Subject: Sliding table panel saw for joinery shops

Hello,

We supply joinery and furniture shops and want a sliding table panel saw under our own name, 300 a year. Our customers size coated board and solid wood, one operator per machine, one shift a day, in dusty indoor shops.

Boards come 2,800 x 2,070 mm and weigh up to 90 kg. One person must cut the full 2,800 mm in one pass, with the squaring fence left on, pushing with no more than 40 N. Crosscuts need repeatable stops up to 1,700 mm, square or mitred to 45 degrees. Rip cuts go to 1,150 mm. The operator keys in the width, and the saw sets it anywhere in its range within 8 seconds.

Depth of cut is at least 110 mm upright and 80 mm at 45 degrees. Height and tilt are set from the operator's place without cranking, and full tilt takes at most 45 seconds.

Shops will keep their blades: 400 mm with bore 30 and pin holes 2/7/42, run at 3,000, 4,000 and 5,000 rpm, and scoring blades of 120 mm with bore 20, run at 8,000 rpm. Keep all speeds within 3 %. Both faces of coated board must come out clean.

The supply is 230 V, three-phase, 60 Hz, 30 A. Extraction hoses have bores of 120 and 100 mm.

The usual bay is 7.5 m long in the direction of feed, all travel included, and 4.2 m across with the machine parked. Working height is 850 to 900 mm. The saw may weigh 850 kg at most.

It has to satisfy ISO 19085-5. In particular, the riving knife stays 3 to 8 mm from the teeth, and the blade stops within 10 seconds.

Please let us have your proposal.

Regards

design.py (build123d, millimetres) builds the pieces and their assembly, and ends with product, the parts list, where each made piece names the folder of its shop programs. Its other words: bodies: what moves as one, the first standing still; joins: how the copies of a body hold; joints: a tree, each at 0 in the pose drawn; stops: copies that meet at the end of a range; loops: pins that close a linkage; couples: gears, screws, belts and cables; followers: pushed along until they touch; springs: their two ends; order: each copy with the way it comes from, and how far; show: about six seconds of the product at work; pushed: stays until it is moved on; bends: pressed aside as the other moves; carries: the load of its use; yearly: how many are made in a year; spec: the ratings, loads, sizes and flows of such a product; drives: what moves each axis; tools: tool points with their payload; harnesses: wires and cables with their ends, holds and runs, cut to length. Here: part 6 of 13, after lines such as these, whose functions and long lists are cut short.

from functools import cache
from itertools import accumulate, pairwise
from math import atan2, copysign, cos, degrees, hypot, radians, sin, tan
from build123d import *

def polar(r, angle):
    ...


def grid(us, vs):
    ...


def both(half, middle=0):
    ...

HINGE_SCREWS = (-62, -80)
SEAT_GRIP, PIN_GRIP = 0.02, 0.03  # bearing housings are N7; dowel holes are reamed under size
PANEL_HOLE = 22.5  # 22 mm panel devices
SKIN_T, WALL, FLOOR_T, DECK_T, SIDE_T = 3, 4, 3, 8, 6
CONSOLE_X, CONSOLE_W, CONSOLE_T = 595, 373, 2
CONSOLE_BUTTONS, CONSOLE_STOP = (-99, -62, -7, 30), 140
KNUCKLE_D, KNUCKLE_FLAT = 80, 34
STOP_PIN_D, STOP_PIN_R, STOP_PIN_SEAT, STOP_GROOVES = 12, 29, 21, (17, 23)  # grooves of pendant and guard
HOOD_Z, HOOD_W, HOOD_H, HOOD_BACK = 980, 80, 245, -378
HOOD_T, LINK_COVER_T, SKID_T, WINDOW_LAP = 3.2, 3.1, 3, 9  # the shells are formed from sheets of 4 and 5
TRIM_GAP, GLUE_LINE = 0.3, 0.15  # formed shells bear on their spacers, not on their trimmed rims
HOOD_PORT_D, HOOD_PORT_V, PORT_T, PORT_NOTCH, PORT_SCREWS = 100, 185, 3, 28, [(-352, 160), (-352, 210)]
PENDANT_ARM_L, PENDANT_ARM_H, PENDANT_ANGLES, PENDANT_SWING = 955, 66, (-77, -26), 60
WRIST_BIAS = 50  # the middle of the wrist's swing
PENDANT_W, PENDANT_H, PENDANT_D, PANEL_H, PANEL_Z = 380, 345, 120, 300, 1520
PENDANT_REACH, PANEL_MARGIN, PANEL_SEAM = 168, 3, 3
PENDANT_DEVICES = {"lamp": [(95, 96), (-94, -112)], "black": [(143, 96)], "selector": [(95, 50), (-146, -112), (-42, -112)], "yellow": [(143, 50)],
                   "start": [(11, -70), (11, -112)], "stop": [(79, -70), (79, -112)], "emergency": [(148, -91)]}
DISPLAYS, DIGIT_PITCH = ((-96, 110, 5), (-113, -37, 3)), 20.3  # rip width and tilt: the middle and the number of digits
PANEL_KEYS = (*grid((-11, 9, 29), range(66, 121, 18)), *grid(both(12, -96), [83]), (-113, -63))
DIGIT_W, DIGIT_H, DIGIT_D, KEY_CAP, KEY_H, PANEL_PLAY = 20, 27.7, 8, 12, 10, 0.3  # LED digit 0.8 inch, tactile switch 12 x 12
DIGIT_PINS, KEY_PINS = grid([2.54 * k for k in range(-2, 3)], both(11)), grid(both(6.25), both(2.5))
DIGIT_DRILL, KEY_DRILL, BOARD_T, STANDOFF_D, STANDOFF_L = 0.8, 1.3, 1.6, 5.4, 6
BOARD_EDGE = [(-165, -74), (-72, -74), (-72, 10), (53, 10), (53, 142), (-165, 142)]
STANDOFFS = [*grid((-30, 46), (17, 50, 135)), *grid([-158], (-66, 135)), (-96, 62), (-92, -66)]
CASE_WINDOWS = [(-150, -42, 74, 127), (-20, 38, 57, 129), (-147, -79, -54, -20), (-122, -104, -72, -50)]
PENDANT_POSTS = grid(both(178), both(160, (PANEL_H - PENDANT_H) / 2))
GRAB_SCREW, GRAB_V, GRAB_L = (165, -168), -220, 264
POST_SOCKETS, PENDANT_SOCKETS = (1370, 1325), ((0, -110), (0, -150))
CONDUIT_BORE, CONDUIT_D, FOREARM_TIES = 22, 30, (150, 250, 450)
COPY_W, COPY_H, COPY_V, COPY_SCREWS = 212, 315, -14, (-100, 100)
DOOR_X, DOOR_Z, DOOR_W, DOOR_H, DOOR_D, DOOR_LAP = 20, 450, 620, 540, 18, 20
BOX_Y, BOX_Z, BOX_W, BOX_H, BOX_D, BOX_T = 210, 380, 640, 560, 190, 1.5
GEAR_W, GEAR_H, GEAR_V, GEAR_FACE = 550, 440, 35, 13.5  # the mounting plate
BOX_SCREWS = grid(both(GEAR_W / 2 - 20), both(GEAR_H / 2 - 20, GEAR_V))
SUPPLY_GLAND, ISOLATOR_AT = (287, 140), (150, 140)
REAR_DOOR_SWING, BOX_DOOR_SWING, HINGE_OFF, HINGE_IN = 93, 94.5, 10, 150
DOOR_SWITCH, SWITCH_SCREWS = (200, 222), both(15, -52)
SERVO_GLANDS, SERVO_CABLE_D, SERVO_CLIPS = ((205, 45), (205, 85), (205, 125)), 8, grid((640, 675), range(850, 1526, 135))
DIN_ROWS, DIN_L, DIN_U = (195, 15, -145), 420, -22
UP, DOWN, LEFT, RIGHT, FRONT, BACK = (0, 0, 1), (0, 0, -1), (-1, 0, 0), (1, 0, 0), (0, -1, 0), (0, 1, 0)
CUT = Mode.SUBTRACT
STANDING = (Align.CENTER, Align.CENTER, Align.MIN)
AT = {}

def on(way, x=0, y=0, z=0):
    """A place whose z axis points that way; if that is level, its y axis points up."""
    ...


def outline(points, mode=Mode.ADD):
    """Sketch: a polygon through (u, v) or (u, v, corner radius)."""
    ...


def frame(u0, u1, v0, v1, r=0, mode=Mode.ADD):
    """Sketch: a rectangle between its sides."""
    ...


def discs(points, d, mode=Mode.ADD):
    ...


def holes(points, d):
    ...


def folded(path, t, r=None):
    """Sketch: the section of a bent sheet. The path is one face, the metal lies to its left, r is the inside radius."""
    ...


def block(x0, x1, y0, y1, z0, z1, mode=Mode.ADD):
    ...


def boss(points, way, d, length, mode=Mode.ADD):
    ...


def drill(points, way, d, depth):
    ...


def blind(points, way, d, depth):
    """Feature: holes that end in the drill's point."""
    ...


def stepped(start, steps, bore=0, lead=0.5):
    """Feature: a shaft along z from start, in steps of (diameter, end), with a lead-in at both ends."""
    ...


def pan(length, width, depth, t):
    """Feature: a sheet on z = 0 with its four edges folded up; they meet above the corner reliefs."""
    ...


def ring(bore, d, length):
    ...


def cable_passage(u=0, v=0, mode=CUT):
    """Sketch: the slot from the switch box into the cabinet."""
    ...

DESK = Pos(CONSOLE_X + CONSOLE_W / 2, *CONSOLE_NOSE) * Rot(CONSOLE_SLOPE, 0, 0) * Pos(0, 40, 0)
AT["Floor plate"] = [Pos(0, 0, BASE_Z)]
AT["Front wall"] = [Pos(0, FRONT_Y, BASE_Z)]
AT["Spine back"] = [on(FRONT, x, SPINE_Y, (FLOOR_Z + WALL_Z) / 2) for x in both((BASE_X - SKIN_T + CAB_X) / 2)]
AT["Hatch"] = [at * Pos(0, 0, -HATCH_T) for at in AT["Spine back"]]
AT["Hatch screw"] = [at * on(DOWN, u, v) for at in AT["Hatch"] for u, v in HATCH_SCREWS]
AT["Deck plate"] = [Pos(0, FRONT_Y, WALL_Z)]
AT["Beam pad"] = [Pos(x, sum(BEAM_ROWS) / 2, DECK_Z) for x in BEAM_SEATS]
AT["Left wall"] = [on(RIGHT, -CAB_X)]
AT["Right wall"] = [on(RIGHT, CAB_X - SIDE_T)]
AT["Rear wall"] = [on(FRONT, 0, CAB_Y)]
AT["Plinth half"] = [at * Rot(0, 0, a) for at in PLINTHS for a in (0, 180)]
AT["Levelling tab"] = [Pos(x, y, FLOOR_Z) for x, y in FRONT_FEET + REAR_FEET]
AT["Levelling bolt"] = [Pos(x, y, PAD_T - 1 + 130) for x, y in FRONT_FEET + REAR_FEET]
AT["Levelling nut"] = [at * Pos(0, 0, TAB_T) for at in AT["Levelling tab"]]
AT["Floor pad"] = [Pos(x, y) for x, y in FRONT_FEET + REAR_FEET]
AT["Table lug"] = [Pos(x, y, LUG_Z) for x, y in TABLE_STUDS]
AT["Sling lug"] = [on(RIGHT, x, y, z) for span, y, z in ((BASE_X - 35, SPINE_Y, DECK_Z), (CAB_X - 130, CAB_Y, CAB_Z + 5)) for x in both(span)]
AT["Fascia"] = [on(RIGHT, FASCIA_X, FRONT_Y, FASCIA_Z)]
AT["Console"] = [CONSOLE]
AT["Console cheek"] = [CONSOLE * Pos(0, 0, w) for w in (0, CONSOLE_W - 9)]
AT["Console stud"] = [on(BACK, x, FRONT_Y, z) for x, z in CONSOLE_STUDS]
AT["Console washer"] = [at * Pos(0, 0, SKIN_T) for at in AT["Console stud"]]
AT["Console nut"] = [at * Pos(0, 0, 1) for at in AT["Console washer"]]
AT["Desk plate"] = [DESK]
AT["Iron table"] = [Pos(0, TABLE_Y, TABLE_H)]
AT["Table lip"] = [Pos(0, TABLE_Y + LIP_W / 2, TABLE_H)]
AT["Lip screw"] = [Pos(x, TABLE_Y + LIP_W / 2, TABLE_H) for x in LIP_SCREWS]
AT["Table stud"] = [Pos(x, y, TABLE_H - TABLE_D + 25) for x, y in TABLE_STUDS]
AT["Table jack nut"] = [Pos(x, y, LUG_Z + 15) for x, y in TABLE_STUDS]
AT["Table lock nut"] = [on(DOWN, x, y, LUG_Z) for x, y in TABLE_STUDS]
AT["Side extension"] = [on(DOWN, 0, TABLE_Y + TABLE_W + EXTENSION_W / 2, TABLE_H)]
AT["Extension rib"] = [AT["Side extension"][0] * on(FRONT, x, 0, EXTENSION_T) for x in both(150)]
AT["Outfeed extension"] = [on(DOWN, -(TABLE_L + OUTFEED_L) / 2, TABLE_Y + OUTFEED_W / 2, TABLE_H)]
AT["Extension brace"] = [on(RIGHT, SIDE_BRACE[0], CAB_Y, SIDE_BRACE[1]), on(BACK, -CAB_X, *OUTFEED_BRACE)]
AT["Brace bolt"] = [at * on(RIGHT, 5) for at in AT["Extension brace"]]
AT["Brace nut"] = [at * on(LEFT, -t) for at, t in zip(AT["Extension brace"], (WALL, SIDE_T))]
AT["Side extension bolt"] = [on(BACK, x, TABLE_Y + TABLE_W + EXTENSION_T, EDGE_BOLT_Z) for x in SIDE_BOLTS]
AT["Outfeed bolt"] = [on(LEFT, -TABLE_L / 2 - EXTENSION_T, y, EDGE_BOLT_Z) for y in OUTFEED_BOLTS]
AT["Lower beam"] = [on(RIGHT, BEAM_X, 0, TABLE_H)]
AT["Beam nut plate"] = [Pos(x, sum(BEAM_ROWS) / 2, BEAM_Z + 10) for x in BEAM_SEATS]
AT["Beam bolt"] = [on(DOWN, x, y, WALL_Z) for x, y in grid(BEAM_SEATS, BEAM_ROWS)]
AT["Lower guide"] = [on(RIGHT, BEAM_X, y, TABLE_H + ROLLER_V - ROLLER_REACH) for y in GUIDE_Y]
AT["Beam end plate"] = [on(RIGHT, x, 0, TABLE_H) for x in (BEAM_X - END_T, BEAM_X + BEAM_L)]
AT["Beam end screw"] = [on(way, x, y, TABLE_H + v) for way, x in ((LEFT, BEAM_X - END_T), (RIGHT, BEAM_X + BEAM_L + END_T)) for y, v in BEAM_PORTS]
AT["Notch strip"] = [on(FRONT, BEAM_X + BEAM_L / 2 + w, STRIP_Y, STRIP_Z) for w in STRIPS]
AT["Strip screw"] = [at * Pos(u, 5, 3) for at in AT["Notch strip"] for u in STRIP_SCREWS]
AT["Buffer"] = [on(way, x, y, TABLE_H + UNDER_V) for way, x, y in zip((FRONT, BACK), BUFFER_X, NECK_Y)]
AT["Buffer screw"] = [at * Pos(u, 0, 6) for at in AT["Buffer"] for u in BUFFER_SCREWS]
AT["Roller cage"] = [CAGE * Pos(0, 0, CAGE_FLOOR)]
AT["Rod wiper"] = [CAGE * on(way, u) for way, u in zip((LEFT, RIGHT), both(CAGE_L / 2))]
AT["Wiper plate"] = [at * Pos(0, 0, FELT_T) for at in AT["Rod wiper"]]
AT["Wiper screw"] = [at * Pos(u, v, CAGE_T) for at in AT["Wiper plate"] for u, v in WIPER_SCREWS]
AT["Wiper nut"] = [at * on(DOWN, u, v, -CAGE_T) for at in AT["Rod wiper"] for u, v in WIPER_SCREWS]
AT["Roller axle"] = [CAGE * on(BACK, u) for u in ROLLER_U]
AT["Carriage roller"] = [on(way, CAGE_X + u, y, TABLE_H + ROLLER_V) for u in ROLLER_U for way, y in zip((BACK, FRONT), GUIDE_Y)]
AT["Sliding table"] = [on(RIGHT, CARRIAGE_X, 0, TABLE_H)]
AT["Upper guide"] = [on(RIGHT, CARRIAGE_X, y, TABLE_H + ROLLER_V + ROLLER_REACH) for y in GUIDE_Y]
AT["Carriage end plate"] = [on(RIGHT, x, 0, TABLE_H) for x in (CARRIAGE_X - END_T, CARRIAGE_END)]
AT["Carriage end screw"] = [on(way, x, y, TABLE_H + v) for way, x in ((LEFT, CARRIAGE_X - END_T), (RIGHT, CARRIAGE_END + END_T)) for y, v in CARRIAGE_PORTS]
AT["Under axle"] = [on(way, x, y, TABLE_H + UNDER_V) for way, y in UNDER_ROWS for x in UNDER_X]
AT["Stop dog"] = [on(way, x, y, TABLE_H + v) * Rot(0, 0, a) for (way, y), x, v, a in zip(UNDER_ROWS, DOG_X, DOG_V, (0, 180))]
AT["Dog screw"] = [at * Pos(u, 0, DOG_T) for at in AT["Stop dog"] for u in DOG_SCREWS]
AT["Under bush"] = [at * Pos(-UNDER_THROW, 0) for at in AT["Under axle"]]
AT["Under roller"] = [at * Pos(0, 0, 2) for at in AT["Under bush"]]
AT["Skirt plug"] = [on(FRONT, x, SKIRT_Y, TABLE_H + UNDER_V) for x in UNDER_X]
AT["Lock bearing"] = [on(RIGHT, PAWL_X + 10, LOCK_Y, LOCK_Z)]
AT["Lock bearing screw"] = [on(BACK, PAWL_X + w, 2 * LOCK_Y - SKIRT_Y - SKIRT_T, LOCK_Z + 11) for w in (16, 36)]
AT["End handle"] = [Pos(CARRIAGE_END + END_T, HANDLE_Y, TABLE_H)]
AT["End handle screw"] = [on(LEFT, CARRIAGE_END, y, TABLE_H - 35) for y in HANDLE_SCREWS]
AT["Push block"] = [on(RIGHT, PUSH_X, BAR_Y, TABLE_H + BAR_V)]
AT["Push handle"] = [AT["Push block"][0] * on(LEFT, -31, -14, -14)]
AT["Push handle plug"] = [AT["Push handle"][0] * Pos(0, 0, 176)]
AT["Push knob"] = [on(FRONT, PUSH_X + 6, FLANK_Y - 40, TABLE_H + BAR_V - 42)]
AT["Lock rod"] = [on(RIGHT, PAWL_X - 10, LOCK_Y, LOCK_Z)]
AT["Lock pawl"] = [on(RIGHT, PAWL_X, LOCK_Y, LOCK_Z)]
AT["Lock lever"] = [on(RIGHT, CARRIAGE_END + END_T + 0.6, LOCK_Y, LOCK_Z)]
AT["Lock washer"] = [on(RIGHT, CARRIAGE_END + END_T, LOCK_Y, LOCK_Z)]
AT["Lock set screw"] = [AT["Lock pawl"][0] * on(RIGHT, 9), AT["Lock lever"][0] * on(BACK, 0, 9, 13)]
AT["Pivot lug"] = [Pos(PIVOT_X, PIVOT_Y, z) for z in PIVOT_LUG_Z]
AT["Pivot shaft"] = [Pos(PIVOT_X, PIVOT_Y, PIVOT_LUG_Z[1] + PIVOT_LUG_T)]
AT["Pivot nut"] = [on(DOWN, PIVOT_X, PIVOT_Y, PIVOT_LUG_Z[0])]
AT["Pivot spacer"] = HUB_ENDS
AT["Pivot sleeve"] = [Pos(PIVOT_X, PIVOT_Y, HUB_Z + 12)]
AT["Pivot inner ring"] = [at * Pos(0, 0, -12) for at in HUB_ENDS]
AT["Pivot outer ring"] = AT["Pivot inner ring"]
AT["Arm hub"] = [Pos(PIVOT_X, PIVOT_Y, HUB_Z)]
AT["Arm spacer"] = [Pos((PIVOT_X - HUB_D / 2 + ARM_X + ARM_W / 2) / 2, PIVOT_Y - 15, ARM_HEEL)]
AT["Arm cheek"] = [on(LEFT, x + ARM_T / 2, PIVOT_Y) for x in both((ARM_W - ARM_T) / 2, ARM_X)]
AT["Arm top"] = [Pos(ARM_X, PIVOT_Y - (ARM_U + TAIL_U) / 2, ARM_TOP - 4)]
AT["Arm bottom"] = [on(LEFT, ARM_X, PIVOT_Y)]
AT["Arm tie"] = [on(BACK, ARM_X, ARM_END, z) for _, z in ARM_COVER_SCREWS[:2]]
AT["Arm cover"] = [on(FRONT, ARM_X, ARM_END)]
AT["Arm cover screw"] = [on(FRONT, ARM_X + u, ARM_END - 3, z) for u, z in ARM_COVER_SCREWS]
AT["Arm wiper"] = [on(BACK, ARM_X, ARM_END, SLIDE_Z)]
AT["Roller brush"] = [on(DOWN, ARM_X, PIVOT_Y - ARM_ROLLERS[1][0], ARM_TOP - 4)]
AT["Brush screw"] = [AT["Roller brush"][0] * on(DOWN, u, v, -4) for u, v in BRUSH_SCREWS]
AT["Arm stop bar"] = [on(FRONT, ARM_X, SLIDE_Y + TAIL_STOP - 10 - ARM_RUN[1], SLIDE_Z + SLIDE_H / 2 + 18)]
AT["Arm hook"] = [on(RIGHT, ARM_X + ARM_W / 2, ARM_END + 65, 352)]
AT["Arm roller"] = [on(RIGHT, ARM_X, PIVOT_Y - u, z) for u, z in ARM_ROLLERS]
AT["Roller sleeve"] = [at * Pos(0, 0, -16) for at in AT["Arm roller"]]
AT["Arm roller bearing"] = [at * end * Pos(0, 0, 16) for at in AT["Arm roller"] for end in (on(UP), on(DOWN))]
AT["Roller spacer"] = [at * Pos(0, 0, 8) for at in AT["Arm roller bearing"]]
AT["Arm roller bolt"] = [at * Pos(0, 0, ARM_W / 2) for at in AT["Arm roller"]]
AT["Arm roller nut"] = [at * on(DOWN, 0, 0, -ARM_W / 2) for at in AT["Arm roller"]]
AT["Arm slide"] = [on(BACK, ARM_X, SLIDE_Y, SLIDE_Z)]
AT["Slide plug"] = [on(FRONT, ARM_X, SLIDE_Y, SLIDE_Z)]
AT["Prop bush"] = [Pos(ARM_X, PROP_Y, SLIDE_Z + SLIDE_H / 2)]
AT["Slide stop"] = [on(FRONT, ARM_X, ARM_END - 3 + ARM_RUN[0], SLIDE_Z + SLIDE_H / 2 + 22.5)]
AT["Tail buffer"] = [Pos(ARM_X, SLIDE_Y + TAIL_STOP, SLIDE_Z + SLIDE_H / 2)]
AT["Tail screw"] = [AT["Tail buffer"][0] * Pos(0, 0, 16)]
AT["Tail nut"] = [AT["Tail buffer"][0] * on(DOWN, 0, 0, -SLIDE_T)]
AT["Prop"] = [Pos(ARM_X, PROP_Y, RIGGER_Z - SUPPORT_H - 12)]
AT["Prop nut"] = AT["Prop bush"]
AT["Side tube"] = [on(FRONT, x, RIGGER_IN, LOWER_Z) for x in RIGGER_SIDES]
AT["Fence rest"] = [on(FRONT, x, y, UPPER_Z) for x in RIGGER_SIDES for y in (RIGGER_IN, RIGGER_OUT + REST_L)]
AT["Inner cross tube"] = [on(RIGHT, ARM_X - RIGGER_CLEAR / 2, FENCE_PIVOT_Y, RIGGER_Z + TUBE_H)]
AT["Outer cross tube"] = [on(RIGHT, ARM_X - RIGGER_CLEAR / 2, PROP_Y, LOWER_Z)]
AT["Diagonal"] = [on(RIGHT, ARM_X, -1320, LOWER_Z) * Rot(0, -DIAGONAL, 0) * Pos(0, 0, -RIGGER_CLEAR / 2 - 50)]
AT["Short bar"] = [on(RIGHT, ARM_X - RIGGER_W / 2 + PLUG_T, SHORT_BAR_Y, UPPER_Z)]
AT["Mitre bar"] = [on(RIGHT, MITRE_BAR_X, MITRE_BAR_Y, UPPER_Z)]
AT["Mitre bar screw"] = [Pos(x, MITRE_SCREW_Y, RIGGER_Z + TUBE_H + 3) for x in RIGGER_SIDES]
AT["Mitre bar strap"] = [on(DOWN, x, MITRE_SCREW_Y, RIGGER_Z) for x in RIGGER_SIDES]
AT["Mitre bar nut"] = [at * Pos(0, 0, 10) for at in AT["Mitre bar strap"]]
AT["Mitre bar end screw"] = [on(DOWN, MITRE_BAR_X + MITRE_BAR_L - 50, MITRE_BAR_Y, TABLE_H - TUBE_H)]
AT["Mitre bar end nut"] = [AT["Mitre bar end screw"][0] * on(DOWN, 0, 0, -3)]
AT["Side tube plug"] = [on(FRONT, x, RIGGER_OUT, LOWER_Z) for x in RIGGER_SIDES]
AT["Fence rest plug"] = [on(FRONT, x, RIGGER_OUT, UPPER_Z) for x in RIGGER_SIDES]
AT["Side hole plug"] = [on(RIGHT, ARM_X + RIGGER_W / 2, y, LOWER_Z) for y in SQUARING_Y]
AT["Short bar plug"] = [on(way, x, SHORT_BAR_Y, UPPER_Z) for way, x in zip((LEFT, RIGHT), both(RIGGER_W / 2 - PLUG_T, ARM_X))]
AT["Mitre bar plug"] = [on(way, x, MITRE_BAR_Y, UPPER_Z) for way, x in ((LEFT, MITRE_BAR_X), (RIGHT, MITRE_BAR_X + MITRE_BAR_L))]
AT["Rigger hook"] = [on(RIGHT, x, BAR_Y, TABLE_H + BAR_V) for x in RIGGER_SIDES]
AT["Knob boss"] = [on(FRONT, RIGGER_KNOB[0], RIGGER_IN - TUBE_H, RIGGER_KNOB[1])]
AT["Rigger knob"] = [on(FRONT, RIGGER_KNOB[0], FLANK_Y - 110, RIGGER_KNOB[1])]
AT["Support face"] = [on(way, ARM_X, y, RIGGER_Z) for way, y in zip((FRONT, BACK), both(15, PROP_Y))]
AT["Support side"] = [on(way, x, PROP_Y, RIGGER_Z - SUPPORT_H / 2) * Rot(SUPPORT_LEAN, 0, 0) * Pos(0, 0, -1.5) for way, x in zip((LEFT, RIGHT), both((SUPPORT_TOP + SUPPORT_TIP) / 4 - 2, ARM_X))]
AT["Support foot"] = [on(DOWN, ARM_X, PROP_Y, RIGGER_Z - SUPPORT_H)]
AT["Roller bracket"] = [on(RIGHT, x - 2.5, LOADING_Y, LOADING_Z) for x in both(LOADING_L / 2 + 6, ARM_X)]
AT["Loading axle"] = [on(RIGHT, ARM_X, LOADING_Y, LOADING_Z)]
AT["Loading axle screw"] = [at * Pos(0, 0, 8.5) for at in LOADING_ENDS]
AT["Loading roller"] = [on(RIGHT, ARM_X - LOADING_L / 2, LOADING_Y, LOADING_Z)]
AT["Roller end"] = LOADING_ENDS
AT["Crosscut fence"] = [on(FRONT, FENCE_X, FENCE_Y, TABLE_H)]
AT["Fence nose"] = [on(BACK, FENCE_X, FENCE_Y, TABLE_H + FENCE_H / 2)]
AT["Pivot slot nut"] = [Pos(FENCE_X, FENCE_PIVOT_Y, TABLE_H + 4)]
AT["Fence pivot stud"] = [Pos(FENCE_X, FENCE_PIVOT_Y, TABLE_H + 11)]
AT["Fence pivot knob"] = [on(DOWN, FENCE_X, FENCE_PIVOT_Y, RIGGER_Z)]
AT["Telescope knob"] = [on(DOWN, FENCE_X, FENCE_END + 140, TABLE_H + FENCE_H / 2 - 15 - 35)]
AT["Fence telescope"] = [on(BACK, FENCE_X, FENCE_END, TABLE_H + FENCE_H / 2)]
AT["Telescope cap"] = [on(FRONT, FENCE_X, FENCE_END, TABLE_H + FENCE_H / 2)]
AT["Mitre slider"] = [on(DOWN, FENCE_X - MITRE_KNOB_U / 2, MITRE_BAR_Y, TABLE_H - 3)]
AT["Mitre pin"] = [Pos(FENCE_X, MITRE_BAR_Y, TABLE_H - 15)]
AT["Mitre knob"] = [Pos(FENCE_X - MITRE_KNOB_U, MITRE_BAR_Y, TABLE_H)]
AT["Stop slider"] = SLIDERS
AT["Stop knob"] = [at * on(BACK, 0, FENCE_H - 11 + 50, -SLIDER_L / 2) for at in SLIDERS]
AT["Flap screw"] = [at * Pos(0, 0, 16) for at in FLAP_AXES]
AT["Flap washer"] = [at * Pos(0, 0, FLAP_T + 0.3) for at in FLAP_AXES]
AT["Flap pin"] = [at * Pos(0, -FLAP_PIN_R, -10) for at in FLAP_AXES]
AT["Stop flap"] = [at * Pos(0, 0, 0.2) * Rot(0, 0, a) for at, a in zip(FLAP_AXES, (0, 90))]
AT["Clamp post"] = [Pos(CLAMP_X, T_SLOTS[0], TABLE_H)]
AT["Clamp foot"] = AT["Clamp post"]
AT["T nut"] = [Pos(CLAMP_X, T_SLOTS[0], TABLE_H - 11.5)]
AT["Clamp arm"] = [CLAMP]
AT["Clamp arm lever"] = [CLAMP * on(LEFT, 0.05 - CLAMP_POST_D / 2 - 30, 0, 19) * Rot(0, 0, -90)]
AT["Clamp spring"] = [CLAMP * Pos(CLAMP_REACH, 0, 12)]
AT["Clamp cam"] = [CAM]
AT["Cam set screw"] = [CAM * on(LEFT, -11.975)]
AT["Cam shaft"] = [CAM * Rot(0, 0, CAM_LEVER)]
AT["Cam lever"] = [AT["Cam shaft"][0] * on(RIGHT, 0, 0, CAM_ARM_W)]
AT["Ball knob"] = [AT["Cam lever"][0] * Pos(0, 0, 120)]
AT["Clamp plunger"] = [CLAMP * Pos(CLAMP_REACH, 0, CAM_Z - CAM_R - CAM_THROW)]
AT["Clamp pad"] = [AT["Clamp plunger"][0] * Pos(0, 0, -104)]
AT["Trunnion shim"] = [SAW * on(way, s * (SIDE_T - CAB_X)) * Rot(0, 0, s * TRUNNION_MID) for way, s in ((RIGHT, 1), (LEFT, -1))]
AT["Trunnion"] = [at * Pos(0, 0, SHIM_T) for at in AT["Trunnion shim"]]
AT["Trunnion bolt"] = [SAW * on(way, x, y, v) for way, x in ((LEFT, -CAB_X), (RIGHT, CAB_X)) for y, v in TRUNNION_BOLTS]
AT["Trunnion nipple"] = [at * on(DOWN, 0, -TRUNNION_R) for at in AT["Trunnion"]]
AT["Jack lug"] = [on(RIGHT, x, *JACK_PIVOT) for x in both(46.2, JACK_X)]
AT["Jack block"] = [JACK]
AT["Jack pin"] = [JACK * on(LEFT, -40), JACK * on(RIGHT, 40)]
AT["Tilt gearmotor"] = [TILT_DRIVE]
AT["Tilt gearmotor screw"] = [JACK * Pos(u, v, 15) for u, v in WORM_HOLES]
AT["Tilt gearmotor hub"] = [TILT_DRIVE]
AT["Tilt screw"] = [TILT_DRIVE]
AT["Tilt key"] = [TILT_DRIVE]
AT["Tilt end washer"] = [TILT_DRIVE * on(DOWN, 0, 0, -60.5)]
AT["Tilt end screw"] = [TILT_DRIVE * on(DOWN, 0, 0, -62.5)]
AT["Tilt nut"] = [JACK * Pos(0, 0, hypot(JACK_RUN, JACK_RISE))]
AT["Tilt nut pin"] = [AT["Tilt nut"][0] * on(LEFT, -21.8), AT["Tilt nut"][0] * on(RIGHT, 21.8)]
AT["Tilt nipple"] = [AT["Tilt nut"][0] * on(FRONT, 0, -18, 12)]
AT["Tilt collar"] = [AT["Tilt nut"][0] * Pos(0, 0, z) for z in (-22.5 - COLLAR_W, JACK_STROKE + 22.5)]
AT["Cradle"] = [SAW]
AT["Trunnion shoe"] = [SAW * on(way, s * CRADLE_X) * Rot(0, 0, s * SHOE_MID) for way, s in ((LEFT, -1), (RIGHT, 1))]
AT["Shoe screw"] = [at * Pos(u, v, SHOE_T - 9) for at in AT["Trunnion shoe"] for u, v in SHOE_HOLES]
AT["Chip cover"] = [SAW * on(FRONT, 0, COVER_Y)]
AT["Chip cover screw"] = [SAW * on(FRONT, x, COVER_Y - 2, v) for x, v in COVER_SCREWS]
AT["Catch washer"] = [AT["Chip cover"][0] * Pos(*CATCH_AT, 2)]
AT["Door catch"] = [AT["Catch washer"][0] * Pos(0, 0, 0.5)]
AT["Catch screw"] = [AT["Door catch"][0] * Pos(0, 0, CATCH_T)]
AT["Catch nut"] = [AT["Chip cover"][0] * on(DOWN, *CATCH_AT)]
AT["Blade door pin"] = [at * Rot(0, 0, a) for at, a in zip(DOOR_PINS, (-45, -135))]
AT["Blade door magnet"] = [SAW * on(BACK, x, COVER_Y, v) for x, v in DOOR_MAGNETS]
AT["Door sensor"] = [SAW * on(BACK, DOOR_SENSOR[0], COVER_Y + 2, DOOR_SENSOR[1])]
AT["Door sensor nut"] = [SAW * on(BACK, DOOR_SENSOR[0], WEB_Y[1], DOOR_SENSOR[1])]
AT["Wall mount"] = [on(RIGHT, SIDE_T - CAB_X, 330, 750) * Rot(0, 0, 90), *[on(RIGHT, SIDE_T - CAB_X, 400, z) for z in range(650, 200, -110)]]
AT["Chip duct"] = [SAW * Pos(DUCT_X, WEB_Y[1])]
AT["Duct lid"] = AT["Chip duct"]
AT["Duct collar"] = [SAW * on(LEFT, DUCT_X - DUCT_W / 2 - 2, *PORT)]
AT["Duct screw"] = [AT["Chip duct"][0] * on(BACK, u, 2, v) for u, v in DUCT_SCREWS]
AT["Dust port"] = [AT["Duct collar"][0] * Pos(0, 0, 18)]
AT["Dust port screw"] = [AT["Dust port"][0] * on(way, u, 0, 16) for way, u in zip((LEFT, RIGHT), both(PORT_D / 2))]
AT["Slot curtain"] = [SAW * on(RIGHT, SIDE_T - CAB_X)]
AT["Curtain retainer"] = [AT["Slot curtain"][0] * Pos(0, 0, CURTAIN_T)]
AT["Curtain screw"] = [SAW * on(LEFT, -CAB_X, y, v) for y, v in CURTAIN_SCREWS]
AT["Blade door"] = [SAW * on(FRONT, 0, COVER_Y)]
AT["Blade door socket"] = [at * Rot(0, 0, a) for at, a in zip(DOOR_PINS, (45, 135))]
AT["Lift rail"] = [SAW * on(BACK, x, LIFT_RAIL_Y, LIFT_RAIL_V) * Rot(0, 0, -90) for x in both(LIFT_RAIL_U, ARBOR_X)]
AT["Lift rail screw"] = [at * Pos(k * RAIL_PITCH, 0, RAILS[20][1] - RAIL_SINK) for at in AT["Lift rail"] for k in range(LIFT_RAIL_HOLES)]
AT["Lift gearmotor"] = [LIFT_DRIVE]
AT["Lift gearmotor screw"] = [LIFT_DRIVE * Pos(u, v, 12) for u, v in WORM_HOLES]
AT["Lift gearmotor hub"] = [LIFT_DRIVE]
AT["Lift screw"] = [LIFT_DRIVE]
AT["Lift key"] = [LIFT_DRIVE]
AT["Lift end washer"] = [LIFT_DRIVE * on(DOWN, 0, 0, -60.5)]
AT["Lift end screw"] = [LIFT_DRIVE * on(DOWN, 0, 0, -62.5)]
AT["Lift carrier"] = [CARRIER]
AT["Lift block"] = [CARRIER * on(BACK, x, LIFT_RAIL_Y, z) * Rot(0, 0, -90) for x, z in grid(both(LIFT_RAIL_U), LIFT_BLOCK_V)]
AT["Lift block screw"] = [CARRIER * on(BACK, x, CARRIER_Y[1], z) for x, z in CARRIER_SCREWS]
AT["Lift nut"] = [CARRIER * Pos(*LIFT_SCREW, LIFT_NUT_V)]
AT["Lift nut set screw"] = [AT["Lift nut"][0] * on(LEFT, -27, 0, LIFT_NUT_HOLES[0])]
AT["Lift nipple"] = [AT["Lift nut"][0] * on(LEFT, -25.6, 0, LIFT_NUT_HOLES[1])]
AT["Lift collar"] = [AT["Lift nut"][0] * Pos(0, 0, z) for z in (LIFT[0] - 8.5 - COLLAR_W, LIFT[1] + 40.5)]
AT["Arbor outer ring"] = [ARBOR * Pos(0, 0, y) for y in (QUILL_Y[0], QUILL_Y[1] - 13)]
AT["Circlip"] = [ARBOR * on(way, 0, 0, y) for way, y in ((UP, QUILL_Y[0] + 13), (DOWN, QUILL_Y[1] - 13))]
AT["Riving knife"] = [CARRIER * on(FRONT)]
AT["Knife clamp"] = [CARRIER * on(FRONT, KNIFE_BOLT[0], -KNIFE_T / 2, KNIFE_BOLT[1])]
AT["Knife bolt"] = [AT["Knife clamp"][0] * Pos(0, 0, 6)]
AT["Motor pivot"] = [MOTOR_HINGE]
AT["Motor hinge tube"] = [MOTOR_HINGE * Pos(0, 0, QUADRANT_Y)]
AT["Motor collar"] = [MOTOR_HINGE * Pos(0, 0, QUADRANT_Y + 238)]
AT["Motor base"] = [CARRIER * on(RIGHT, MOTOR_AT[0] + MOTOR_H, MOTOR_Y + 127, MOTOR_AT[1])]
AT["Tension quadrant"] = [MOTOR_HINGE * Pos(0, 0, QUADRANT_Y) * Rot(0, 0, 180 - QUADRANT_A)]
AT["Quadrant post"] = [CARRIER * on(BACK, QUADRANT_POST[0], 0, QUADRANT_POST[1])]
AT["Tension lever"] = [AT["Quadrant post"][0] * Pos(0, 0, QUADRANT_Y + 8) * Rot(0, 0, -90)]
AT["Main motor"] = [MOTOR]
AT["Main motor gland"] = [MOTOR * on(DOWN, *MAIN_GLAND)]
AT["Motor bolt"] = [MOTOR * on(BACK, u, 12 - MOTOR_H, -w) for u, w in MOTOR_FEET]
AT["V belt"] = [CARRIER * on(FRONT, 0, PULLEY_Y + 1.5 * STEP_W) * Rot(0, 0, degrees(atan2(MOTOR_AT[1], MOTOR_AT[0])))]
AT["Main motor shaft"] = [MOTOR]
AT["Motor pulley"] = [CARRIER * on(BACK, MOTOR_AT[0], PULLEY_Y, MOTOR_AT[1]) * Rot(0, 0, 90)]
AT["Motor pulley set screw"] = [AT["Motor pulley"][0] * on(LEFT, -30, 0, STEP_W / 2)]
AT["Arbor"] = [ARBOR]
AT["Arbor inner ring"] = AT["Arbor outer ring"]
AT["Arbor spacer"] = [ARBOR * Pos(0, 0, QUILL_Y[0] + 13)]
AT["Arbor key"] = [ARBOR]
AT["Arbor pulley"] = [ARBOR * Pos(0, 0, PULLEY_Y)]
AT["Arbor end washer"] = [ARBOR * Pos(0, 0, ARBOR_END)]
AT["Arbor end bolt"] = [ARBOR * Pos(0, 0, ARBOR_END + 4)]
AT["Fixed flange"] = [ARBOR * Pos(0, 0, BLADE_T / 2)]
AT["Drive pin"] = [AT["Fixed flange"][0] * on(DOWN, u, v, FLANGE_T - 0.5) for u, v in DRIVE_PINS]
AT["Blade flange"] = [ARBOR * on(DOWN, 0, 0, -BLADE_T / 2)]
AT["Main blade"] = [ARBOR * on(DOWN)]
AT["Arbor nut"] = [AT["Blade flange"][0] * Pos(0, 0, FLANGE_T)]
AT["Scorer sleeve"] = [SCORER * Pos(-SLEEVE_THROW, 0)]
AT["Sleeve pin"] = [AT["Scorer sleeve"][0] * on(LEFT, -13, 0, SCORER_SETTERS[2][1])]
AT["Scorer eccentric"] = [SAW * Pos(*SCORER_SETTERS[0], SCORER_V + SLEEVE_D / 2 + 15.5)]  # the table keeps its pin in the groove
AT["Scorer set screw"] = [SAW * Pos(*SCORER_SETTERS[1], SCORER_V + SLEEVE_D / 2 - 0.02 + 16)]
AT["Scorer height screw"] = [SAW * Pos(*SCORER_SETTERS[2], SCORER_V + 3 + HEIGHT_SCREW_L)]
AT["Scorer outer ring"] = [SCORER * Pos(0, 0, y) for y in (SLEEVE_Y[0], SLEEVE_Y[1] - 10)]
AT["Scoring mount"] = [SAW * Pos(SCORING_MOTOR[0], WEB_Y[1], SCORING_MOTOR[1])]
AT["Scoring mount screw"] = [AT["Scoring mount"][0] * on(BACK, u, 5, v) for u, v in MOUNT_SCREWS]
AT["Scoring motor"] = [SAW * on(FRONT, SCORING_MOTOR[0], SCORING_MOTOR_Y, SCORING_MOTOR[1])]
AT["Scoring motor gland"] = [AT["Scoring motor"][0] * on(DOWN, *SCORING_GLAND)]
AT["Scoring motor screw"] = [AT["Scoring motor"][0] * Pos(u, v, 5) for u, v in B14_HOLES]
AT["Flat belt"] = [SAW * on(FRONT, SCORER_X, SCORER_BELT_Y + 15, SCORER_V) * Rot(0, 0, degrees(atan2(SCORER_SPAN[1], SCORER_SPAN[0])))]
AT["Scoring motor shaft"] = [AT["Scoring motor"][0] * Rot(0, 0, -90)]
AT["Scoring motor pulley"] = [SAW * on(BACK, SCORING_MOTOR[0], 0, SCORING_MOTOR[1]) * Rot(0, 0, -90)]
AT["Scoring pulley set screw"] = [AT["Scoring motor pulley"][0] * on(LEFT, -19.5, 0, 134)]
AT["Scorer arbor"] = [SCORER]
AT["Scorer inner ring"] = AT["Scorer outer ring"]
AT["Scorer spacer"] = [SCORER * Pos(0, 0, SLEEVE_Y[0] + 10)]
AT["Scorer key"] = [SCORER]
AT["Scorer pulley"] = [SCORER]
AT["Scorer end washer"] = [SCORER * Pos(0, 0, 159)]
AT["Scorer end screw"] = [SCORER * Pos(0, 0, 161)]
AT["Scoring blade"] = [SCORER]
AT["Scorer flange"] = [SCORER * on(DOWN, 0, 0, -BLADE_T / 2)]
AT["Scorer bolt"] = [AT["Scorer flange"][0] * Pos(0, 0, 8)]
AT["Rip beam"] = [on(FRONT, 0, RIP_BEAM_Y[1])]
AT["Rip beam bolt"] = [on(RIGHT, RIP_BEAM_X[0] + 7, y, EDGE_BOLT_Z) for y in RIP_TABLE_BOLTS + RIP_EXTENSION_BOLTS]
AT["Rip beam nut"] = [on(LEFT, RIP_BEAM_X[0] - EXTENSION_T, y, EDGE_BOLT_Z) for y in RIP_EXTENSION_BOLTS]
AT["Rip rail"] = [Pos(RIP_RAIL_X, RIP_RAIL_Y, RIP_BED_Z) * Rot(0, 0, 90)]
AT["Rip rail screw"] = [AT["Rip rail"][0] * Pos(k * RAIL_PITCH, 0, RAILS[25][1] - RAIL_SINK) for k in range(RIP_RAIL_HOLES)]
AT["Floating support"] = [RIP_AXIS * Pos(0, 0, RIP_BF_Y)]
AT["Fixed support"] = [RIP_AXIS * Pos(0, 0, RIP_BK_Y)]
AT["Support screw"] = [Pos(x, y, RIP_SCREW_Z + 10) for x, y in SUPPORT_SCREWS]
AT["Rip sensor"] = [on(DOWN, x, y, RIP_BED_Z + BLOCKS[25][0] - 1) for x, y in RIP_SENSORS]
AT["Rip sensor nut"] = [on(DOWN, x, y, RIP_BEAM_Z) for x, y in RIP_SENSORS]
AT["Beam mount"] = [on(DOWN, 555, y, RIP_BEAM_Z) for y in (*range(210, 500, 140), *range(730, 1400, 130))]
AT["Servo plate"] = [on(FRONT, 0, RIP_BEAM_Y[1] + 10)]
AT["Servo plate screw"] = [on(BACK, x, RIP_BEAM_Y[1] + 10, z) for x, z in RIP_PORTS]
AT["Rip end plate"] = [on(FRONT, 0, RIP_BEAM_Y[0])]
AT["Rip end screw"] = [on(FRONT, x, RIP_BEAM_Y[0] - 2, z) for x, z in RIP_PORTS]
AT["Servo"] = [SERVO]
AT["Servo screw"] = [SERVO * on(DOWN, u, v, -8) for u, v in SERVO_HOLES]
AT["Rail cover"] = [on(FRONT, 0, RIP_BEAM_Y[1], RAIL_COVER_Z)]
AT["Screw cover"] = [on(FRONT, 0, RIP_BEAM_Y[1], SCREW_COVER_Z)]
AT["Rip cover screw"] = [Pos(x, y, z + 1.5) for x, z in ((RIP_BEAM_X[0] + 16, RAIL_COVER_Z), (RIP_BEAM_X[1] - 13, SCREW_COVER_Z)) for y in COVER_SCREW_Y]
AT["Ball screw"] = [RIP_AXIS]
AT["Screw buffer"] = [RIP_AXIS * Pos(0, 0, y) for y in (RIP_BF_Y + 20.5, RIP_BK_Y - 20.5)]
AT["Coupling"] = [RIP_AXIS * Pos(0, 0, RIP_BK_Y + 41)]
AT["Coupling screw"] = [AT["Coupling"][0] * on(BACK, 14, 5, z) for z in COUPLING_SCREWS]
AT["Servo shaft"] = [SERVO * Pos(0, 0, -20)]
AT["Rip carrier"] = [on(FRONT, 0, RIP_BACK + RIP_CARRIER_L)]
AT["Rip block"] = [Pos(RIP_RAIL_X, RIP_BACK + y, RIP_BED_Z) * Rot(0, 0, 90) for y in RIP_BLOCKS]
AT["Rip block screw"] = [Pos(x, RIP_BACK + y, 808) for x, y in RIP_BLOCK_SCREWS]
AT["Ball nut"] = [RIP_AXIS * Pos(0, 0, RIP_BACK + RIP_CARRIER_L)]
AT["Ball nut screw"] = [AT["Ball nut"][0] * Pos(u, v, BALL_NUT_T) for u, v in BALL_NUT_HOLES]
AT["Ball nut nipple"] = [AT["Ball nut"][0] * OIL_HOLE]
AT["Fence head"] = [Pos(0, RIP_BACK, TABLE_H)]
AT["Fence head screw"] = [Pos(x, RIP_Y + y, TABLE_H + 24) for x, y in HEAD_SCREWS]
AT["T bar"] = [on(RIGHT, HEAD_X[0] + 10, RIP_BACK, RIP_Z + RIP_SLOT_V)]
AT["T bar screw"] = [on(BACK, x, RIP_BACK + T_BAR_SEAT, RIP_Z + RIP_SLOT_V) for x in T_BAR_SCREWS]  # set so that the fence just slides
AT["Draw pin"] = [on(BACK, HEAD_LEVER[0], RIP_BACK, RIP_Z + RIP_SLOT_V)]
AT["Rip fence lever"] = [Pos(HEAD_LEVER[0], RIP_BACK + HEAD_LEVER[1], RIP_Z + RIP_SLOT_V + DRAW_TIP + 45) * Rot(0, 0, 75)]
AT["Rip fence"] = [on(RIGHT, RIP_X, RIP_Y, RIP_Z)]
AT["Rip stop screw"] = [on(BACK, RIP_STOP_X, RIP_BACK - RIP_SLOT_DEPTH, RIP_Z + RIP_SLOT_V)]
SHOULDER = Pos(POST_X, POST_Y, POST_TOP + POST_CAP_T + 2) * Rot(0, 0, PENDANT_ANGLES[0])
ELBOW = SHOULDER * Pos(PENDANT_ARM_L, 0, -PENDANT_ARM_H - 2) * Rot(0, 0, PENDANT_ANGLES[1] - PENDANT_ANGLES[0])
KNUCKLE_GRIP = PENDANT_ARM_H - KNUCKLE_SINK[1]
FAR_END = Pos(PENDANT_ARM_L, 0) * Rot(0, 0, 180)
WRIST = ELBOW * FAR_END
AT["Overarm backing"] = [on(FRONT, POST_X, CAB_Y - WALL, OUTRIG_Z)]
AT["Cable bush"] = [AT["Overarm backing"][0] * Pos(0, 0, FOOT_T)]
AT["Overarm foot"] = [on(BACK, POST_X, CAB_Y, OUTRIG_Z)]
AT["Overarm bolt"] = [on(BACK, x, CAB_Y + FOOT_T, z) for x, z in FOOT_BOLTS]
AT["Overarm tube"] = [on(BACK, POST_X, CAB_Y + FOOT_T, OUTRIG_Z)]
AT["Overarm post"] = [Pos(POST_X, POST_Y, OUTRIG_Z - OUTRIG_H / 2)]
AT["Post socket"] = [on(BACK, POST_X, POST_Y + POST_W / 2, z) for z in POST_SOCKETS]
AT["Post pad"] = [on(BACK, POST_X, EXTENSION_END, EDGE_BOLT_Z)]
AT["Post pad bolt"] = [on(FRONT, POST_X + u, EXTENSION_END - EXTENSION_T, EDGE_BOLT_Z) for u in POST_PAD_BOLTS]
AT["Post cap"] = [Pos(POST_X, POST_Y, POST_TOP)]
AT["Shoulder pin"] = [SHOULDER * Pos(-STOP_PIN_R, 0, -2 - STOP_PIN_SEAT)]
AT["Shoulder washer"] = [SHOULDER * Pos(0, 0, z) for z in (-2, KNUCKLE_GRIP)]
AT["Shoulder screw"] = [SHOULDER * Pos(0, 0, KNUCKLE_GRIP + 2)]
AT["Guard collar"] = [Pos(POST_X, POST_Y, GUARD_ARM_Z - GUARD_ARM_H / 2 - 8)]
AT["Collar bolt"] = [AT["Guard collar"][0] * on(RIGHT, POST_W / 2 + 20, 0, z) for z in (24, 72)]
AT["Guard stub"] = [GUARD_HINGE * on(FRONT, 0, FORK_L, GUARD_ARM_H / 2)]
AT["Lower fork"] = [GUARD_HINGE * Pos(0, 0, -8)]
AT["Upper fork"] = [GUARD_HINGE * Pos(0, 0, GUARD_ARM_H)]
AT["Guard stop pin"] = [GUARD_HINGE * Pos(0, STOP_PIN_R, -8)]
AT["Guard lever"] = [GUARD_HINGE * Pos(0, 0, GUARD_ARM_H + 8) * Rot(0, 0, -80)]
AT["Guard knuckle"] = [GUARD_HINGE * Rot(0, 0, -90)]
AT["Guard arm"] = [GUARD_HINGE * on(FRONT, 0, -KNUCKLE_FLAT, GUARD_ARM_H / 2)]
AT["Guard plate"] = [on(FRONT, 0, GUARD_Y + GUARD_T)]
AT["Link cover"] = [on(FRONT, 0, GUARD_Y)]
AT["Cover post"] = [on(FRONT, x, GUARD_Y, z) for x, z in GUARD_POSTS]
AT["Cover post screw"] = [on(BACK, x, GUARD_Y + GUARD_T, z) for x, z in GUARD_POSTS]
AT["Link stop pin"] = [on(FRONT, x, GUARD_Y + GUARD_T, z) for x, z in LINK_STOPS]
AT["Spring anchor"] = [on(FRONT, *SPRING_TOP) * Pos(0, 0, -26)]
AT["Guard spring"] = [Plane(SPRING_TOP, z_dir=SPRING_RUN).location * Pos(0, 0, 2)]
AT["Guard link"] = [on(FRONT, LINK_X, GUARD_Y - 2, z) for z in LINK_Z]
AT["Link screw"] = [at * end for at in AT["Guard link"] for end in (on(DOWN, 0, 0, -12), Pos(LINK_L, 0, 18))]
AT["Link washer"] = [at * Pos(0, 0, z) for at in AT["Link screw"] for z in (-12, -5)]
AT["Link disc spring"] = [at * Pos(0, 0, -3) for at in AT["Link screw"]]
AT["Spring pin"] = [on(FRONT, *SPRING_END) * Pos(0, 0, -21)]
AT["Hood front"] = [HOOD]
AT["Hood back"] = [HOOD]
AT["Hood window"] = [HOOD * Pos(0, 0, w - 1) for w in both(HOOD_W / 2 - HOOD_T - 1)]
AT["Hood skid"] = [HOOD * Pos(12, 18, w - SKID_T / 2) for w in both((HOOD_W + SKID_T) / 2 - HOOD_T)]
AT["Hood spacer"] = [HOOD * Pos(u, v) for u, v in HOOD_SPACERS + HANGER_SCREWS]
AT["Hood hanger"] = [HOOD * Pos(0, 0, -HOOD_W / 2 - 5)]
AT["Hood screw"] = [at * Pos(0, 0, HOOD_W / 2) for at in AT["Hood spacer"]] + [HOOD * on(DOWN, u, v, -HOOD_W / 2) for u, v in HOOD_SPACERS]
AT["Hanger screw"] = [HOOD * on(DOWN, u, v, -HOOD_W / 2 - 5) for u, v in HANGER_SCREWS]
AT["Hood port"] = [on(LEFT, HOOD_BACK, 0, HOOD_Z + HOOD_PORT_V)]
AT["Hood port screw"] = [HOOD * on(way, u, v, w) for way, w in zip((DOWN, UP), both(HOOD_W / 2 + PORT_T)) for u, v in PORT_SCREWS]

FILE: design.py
AT["Hood port nut"] = [at * on(DOWN, 0, 0, -PORT_T - HOOD_T) for at in AT["Hood port screw"]]
AT["Hood grip"] = [Pos(120, 0, HOOD_Z + HOOD_H) * Rot(-3, 0, 0) * Pos(0, 16, GLUE_LINE)]


# --- Pendant; its pieces have the origin in the middle of the panel's back


DEVICE_HOLES = [at for places in PENDANT_DEVICES.values() for at in places]

DIGITS = [(u + (k - (count - 1) / 2) * DIGIT_PITCH, v) for u, v, count in DISPLAYS for k in range(count)]


@cache
def make_pendant_case():
    middle = (PANEL_H - PENDANT_H) / 2
    with BuildPart() as shell:
        pan(PENDANT_W, PENDANT_H, PENDANT_D, 1.5)
    with BuildPart() as p:
        with Locations(on(DOWN, 0, middle)):
            add(shell.part)
        with BuildSketch():
            for window in CASE_WINDOWS:
                frame(*window, 2)
            discs(DEVICE_HOLES, PANEL_HOLE)
            discs(STANDOFFS, STANDOFF_D)
            discs(grid(both(GRAB_SCREW[0]), [GRAB_SCREW[1]]), 6)
        extrude(amount=-1.5, mode=CUT)
        drill([(PENDANT_W / 2, COPY_V + v, -45) for v in COPY_SCREWS], LEFT, 5.5, 1.5)
    return p.part


def front_panel(bottom, top):
    with BuildPart() as p:
        with BuildSketch():
            frame(*both(PENDANT_W / 2 - PANEL_MARGIN), bottom, top, 4)
        extrude(amount=2)
        with BuildSketch():
            discs(DEVICE_HOLES, PANEL_HOLE)
            for u, v, count in DISPLAYS:
                frame(*both(count * DIGIT_PITCH / 2 + PANEL_PLAY, u), *both(DIGIT_H / 2 + PANEL_PLAY, v), 0.5)
            with Locations(*PANEL_KEYS):
                RectangleRounded(KEY_CAP + 2 * PANEL_PLAY, KEY_CAP + 2 * PANEL_PLAY, 1)
        extrude(amount=2, mode=CUT)
    return p.part


@cache
def make_pendant_panel():
    """The lower panel works the saw unit."""
    return front_panel(PANEL_MARGIN - PANEL_H / 2, -PANEL_SEAM / 2)


@cache
def make_fence_panel():
    """The upper panel works the rip fence."""
    return front_panel(PANEL_SEAM / 2, PANEL_H / 2 - PANEL_MARGIN)


@cache
def make_pendant_post():
    with BuildPart() as p:
        boss([(0, 0)], UP, 12, PENDANT_D - 1.5)
        blind([(0, 0)], UP, 6, 18)
    return p.part


@cache
def make_pendant_back():
    with BuildPart() as p:
        with BuildSketch():
            frame(*both(PENDANT_W / 2), PANEL_H / 2 - PENDANT_H, PANEL_H / 2, 4)
            holes(PENDANT_POSTS, 6.6)
            holes(PENDANT_SOCKETS, 20.5)
        extrude(amount=3)
    return p.part


@cache
def make_pendant_lug():
    reach = PENDANT_REACH - PENDANT_D - 3
    with BuildPart() as p:
        with BuildSketch():
            outline([(-80, -reach), (80, -reach), (30, 40, 36), (-30, 40, 36)])
            holes([(0, 0)], 20)
            holes([polar(STOP_PIN_R, PENDANT_ANGLES[1] - WRIST_BIAS)], STOP_PIN_D - PIN_GRIP)
        extrude(amount=12)
    return p.part


@cache
def make_control_board():
    with BuildPart() as p:
        with BuildSketch():
            outline([(u, v, 3) for u, v in BOARD_EDGE])
            holes(STANDOFFS, 3.2)
            for places, pins, d in ((DIGITS, DIGIT_PINS, DIGIT_DRILL), (PANEL_KEYS, KEY_PINS, KEY_DRILL)):
                holes([(u + du, v + dv) for u, v in places for du, dv in pins], d)
        extrude(amount=BOARD_T)
    return p.part


@cache
def make_led_digit():
    with BuildPart() as p:
        Box(DIGIT_W, DIGIT_H, DIGIT_D, align=STANDING)
        with BuildSketch(Plane.XY.offset(DIGIT_D)):
            with GridLocations(0, 9, 1, 3):
                SlotOverall(8, 2)
            with GridLocations(10, 9, 2, 2):
                SlotOverall(7.5, 2, rotation=90)
            discs([(8, -9)], 2)
        extrude(amount=-0.5, mode=CUT)
        boss(DIGIT_PINS, DOWN, 0.5, 3)
    return p.part


@cache
def make_key_switch():
    with BuildPart() as p:
        Box(KEY_CAP, KEY_CAP, 3.5, align=STANDING)
        Cylinder(3.5, 5.5, align=STANDING)
        with BuildSketch(Plane.XY.offset(5.5)):
            RectangleRounded(KEY_CAP, KEY_CAP, 1)
        extrude(amount=KEY_H - 5.5)
        chamfer(p.edges().group_by(Axis.Z)[-1], 0.5)
        boss([(u, v, 1.5) for u, v in KEY_PINS], DOWN, 1, 5)
    return p.part


@cache
def make_grab_bracket():
    with BuildPart() as p:
        with BuildSketch():
            outline([(190, -152), (152, -152), (152, -196, 8), (120, -200, 3), (120, -237, 3), (146, -237, 14), (190, -180, 14)])
            holes([GRAB_SCREW], 4.4)
        extrude(amount=16, both=True)
        drill([(120, GRAB_V)], RIGHT, 25, GRAB_L / 2 - 120)
    return p.part


@cache
def make_grab_bar():
    return ring(21, 25, GRAB_L)


@cache
def make_copy_board():
    with BuildPart() as p:
        with BuildSketch(Plane.XZ):
            folded([(COPY_W, 0), (0, 0), (0, -35)], 1.5)
        extrude(amount=COPY_H / 2, both=True)
        fillet(p.edges().filter_by(Axis.Z).group_by(Axis.X)[-1], 12)
        drill([(0, v, -20) for v in COPY_SCREWS], RIGHT, 5.5, 1.5)
    return p.part


@cache
def make_paper_clip():
    with BuildPart() as p:
        with BuildSketch():
            RectangleRounded(104, 30, 9)
            frame(-46, 46, -11, 2, 5, CUT)
        extrude(amount=3)
        boss([(-44, 9, 5)], RIGHT, 9, 88)
    return p.part


PANEL = Pos(WRIST.position.X, WRIST.position.Y - PENDANT_REACH, PANEL_Z) * on(FRONT)


def devices(kind, rise=0):
    return [PANEL * Pos(u, v, 2 + rise) for u, v in PENDANT_DEVICES[kind]]


AT["Upper knuckle"] = [SHOULDER, SHOULDER * FAR_END, WRIST]
AT["Upper arm tube"] = [SHOULDER * on(RIGHT, KNUCKLE_FLAT, 0, PENDANT_ARM_H / 2)]
AT["Forearm knuckle"] = [ELBOW]
AT["Forearm tube"] = [ELBOW * on(RIGHT, KNUCKLE_FLAT, 0, PENDANT_ARM_H / 2)]
AT["Forearm mount"] = [AT["Forearm tube"][0] * on(FRONT, 0, -30, w) for w in FOREARM_TIES]
AT["Elbow pin"] = [SHOULDER * Pos(PENDANT_ARM_L + STOP_PIN_R, 0, -2 - STOP_PIN_SEAT)]
AT["Elbow washer"] = [ELBOW * Pos(0, 0, z) for z in (PENDANT_ARM_H, PENDANT_ARM_H + KNUCKLE_GRIP + 2)]
AT["Elbow screw"] = [ELBOW * Pos(0, 0, PENDANT_ARM_H + KNUCKLE_GRIP + 4)]
AT["Pendant lug"] = [Pos(WRIST.position) * Pos(0, 0, -14)]
AT["Wrist pin"] = [WRIST * Rot(0, 0, -WRIST_BIAS) * Pos(-STOP_PIN_R, 0, -14)]
AT["Wrist washer"] = [WRIST * Pos(0, 0, z) for z in (-2, KNUCKLE_GRIP)]
AT["Wrist screw"] = [WRIST * Pos(0, 0, KNUCKLE_GRIP + 2)]
AT["Wrist nut"] = [AT["Pendant lug"][0] * on(DOWN)]
AT["Pendant back"] = [PANEL * Pos(0, 0, -PENDANT_D - 3)]
AT["Pendant socket"] = [AT["Pendant back"][0] * on(DOWN, u, v) for u, v in PENDANT_SOCKETS]
AT["Socket nut"] = [at * on(DOWN, 0, 0, -3) for at in AT["Pendant socket"]]
AT["Pendant case"] = [PANEL]
AT["Pendant post"] = [PANEL * Pos(u, v, -PENDANT_D) for u, v in PENDANT_POSTS]
AT["Pendant screw"] = [at * on(DOWN, 0, 0, -3) for at in AT["Pendant post"]]
AT["Pendant mount"] = [PANEL * on(BACK, -70, PANEL_H / 2 - PENDANT_H + 1.5, w) * Rot(0, 0, -90) for w in (-68, -100)]
AT["Pendant panel"] = [PANEL]
AT["Fence panel"] = [PANEL]
AT["Board standoff"], AT["LED digit"], AT["Key switch"] = ([PANEL * Pos(u, v, -STANDOFF_L) for u, v in places] for places in (STANDOFFS, DIGITS, PANEL_KEYS))
AT["Control board"] = [PANEL * Pos(0, 0, -STANDOFF_L - BOARD_T)]
AT["Board screw"] = [at * on(DOWN, 0, 0, -BOARD_T) for at in AT["Board standoff"]]
AT["Pendant lamp"] = devices("lamp")
AT["Fence lamp"] = devices("yellow")
AT["Fence button"] = devices("black")
AT["Selector"] = devices("selector")
AT["Pendant start"] = devices("start")
AT["Pendant stop"] = devices("stop")
AT["Pendant stop plate"] = devices("emergency")
AT["Pendant emergency stop"] = devices("emergency", 1)
AT |= {name: [at * on(DOWN) for kind in kinds for at in devices(kind, -3.5)]
       for name, kinds in {"Pendant contact": ("black", "start", "stop", "emergency"), "Selector block": ("selector",), "Lamp block": ("lamp", "yellow")}.items()}
AT["Grab bracket"] = [PANEL * Pos(0, 0, 16) * Rot(0, a, 0) for a in (0, 180)]
AT["Grab bar"] = [PANEL * on(RIGHT, -GRAB_L / 2, GRAB_V, 16)]
AT["Grab screw"] = [PANEL * on(DOWN, u, GRAB_SCREW[1], -1.5) for u in both(GRAB_SCREW[0])]
AT["Copy board"] = [PANEL * Pos(PENDANT_W / 2, COPY_V, -25)]
AT["Copy board screw"] = [AT["Copy board"][0] * on(RIGHT, 1.5, v, -20) for v in COPY_SCREWS]
AT["Copy board nut"] = [at * on(DOWN, 0, 0, -3) for at in AT["Copy board screw"]]
AT["Paper clip"] = [AT["Copy board"][0] * Pos(COPY_W / 2, COPY_H / 2 - 22)]
AT["Console start"] = [DESK * Pos(u, 0, 1) for u in CONSOLE_BUTTONS[0::2]]
AT["Console stop"] = [DESK * Pos(u, 0, 1) for u in CONSOLE_BUTTONS[1::2]]
AT["Console stop plate"] = [DESK * Pos(CONSOLE_STOP, 0, 1)]
AT["Console emergency stop"] = [DESK * Pos(CONSOLE_STOP, 0, 2)]
AT["Console contact"] = [DESK * on(DOWN, u, 0, -CONSOLE_T) for u in (*CONSOLE_BUTTONS, CONSOLE_STOP)]


# --- Rear door and switch box


def hinge_holes(edge, middle, height):
    return [(edge - HINGE_OFF, z + v) for z in both(height / 2 - HINGE_IN, middle) for v in HINGE_SCREWS]


def door_leaf(w, h):
    with BuildPart() as p:
        pan(w, h, DOOR_D, 1.5)
        drill([(w / 2 - 45, 0)], UP, PANEL_HOLE, 1.5)
    return p.part


@cache
def make_rear_door():
    with BuildPart() as p:
        add(door_leaf(DOOR_W, DOOR_H))
        with BuildSketch():  # cooling air for the motors
            with GridLocations(130, 22, 3, 8):
                SlotOverall(100, 6)
            discs(grid(both(15, DOOR_SWITCH[0] - DOOR_X), [DOOR_SWITCH[1] - DOOR_Z]), 5.5)
        extrude(amount=1.5, mode=CUT)
    return p.part


@cache
def make_box_door():
    return door_leaf(*BOX_DOOR_SIZE)


@cache
def make_door_seal():
    with BuildPart() as p:
        with BuildSketch():
            Rectangle(*(s + 2 for s in BOX_DOOR_SIZE))
            Rectangle(*(s - 18 for s in BOX_DOOR_SIZE), mode=CUT)
        extrude(amount=1.5)
    return p.part


@cache
def make_door_switch():
    """The origin is the middle of its sensing face."""
    with BuildPart() as p:
        block(-12.5, 12.5, -76, 12, 0, 13)
        with Locations(*[(0, v, 13) for v in SWITCH_SCREWS]):
            CounterBoreHole(2.75, 5, 5)
    return p.part


@cache
def make_latch_housing():
    with BuildPart() as p:
        stepped(-14, [(28, 0), (22, 8)], bore=10.1)
    return p.part


@cache
def make_latch_cam():
    with BuildPart() as p:
        stepped(-22, [(16, -14), (10, 8), (16, 10)])
        block(-3, 3, -8, 8, 10, 20)
        block(-45, 9, -9, 9, -25, -22)
    return p.part


@cache
def make_switch_box():
    with BuildPart() as p:
        pan(BOX_W, BOX_H, BOX_D, BOX_T)
        drill(BOX_SCREWS, UP, 9, BOX_T)
        with BuildSketch():
            cable_passage(mode=Mode.ADD)
        extrude(amount=BOX_T, mode=CUT)
        drill([(BOX_W / 2, v, w) for v, w in SERVO_GLANDS], LEFT, 20.5, BOX_T)
        drill([(BOX_W / 2, *ISOLATOR_AT)], LEFT, PANEL_HOLE, BOX_T)
        drill([(SUPPLY_GLAND[0], -BOX_H / 2, SUPPLY_GLAND[1])], BACK, 25.5, BOX_T)
    return p.part


@cache
def make_box_frame():
    with BuildPart() as p:
        with BuildSketch():
            RectangleRounded(BOX_W, BOX_H, 4)
            RectangleRounded(*(s - 2 * DOOR_LAP for s in BOX_DOOR_SIZE), 10, mode=CUT)
            holes(hinge_holes(-BOX_DOOR_SIZE[0] / 2, 0, BOX_DOOR_SIZE[1]), 5)
        extrude(amount=WALL)
    return p.part


@cache
def make_mounting_plate():
    with BuildPart() as p:
        with BuildSketch():
            frame(*both(GEAR_W / 2), *both(GEAR_H / 2, GEAR_V), 4)
            holes(BOX_SCREWS, 9)
            holes(DIN_SCREWS + DRIVE_SCREWS + TRUNK_SCREWS, 3.4)
        extrude(amount=2)
    return p.part


@cache
def make_din_rail():
    with BuildPart() as p:
        with BuildSketch(Plane.YZ):
            outline([(-13.5, 0), (13.5, 0), (13.5, 6.5), (17.5, 6.5), (17.5, 7.5), (12.5, 7.5), (12.5, 1), (-12.5, 1), (-12.5, 7.5), (-17.5, 7.5), (-17.5, 6.5), (-13.5, 6.5)])
        extrude(amount=DIN_L / 2, both=True)
        drill(grid(both(DIN_L / 2 - 10), [0]), UP, 4.6, 1)
    return p.part
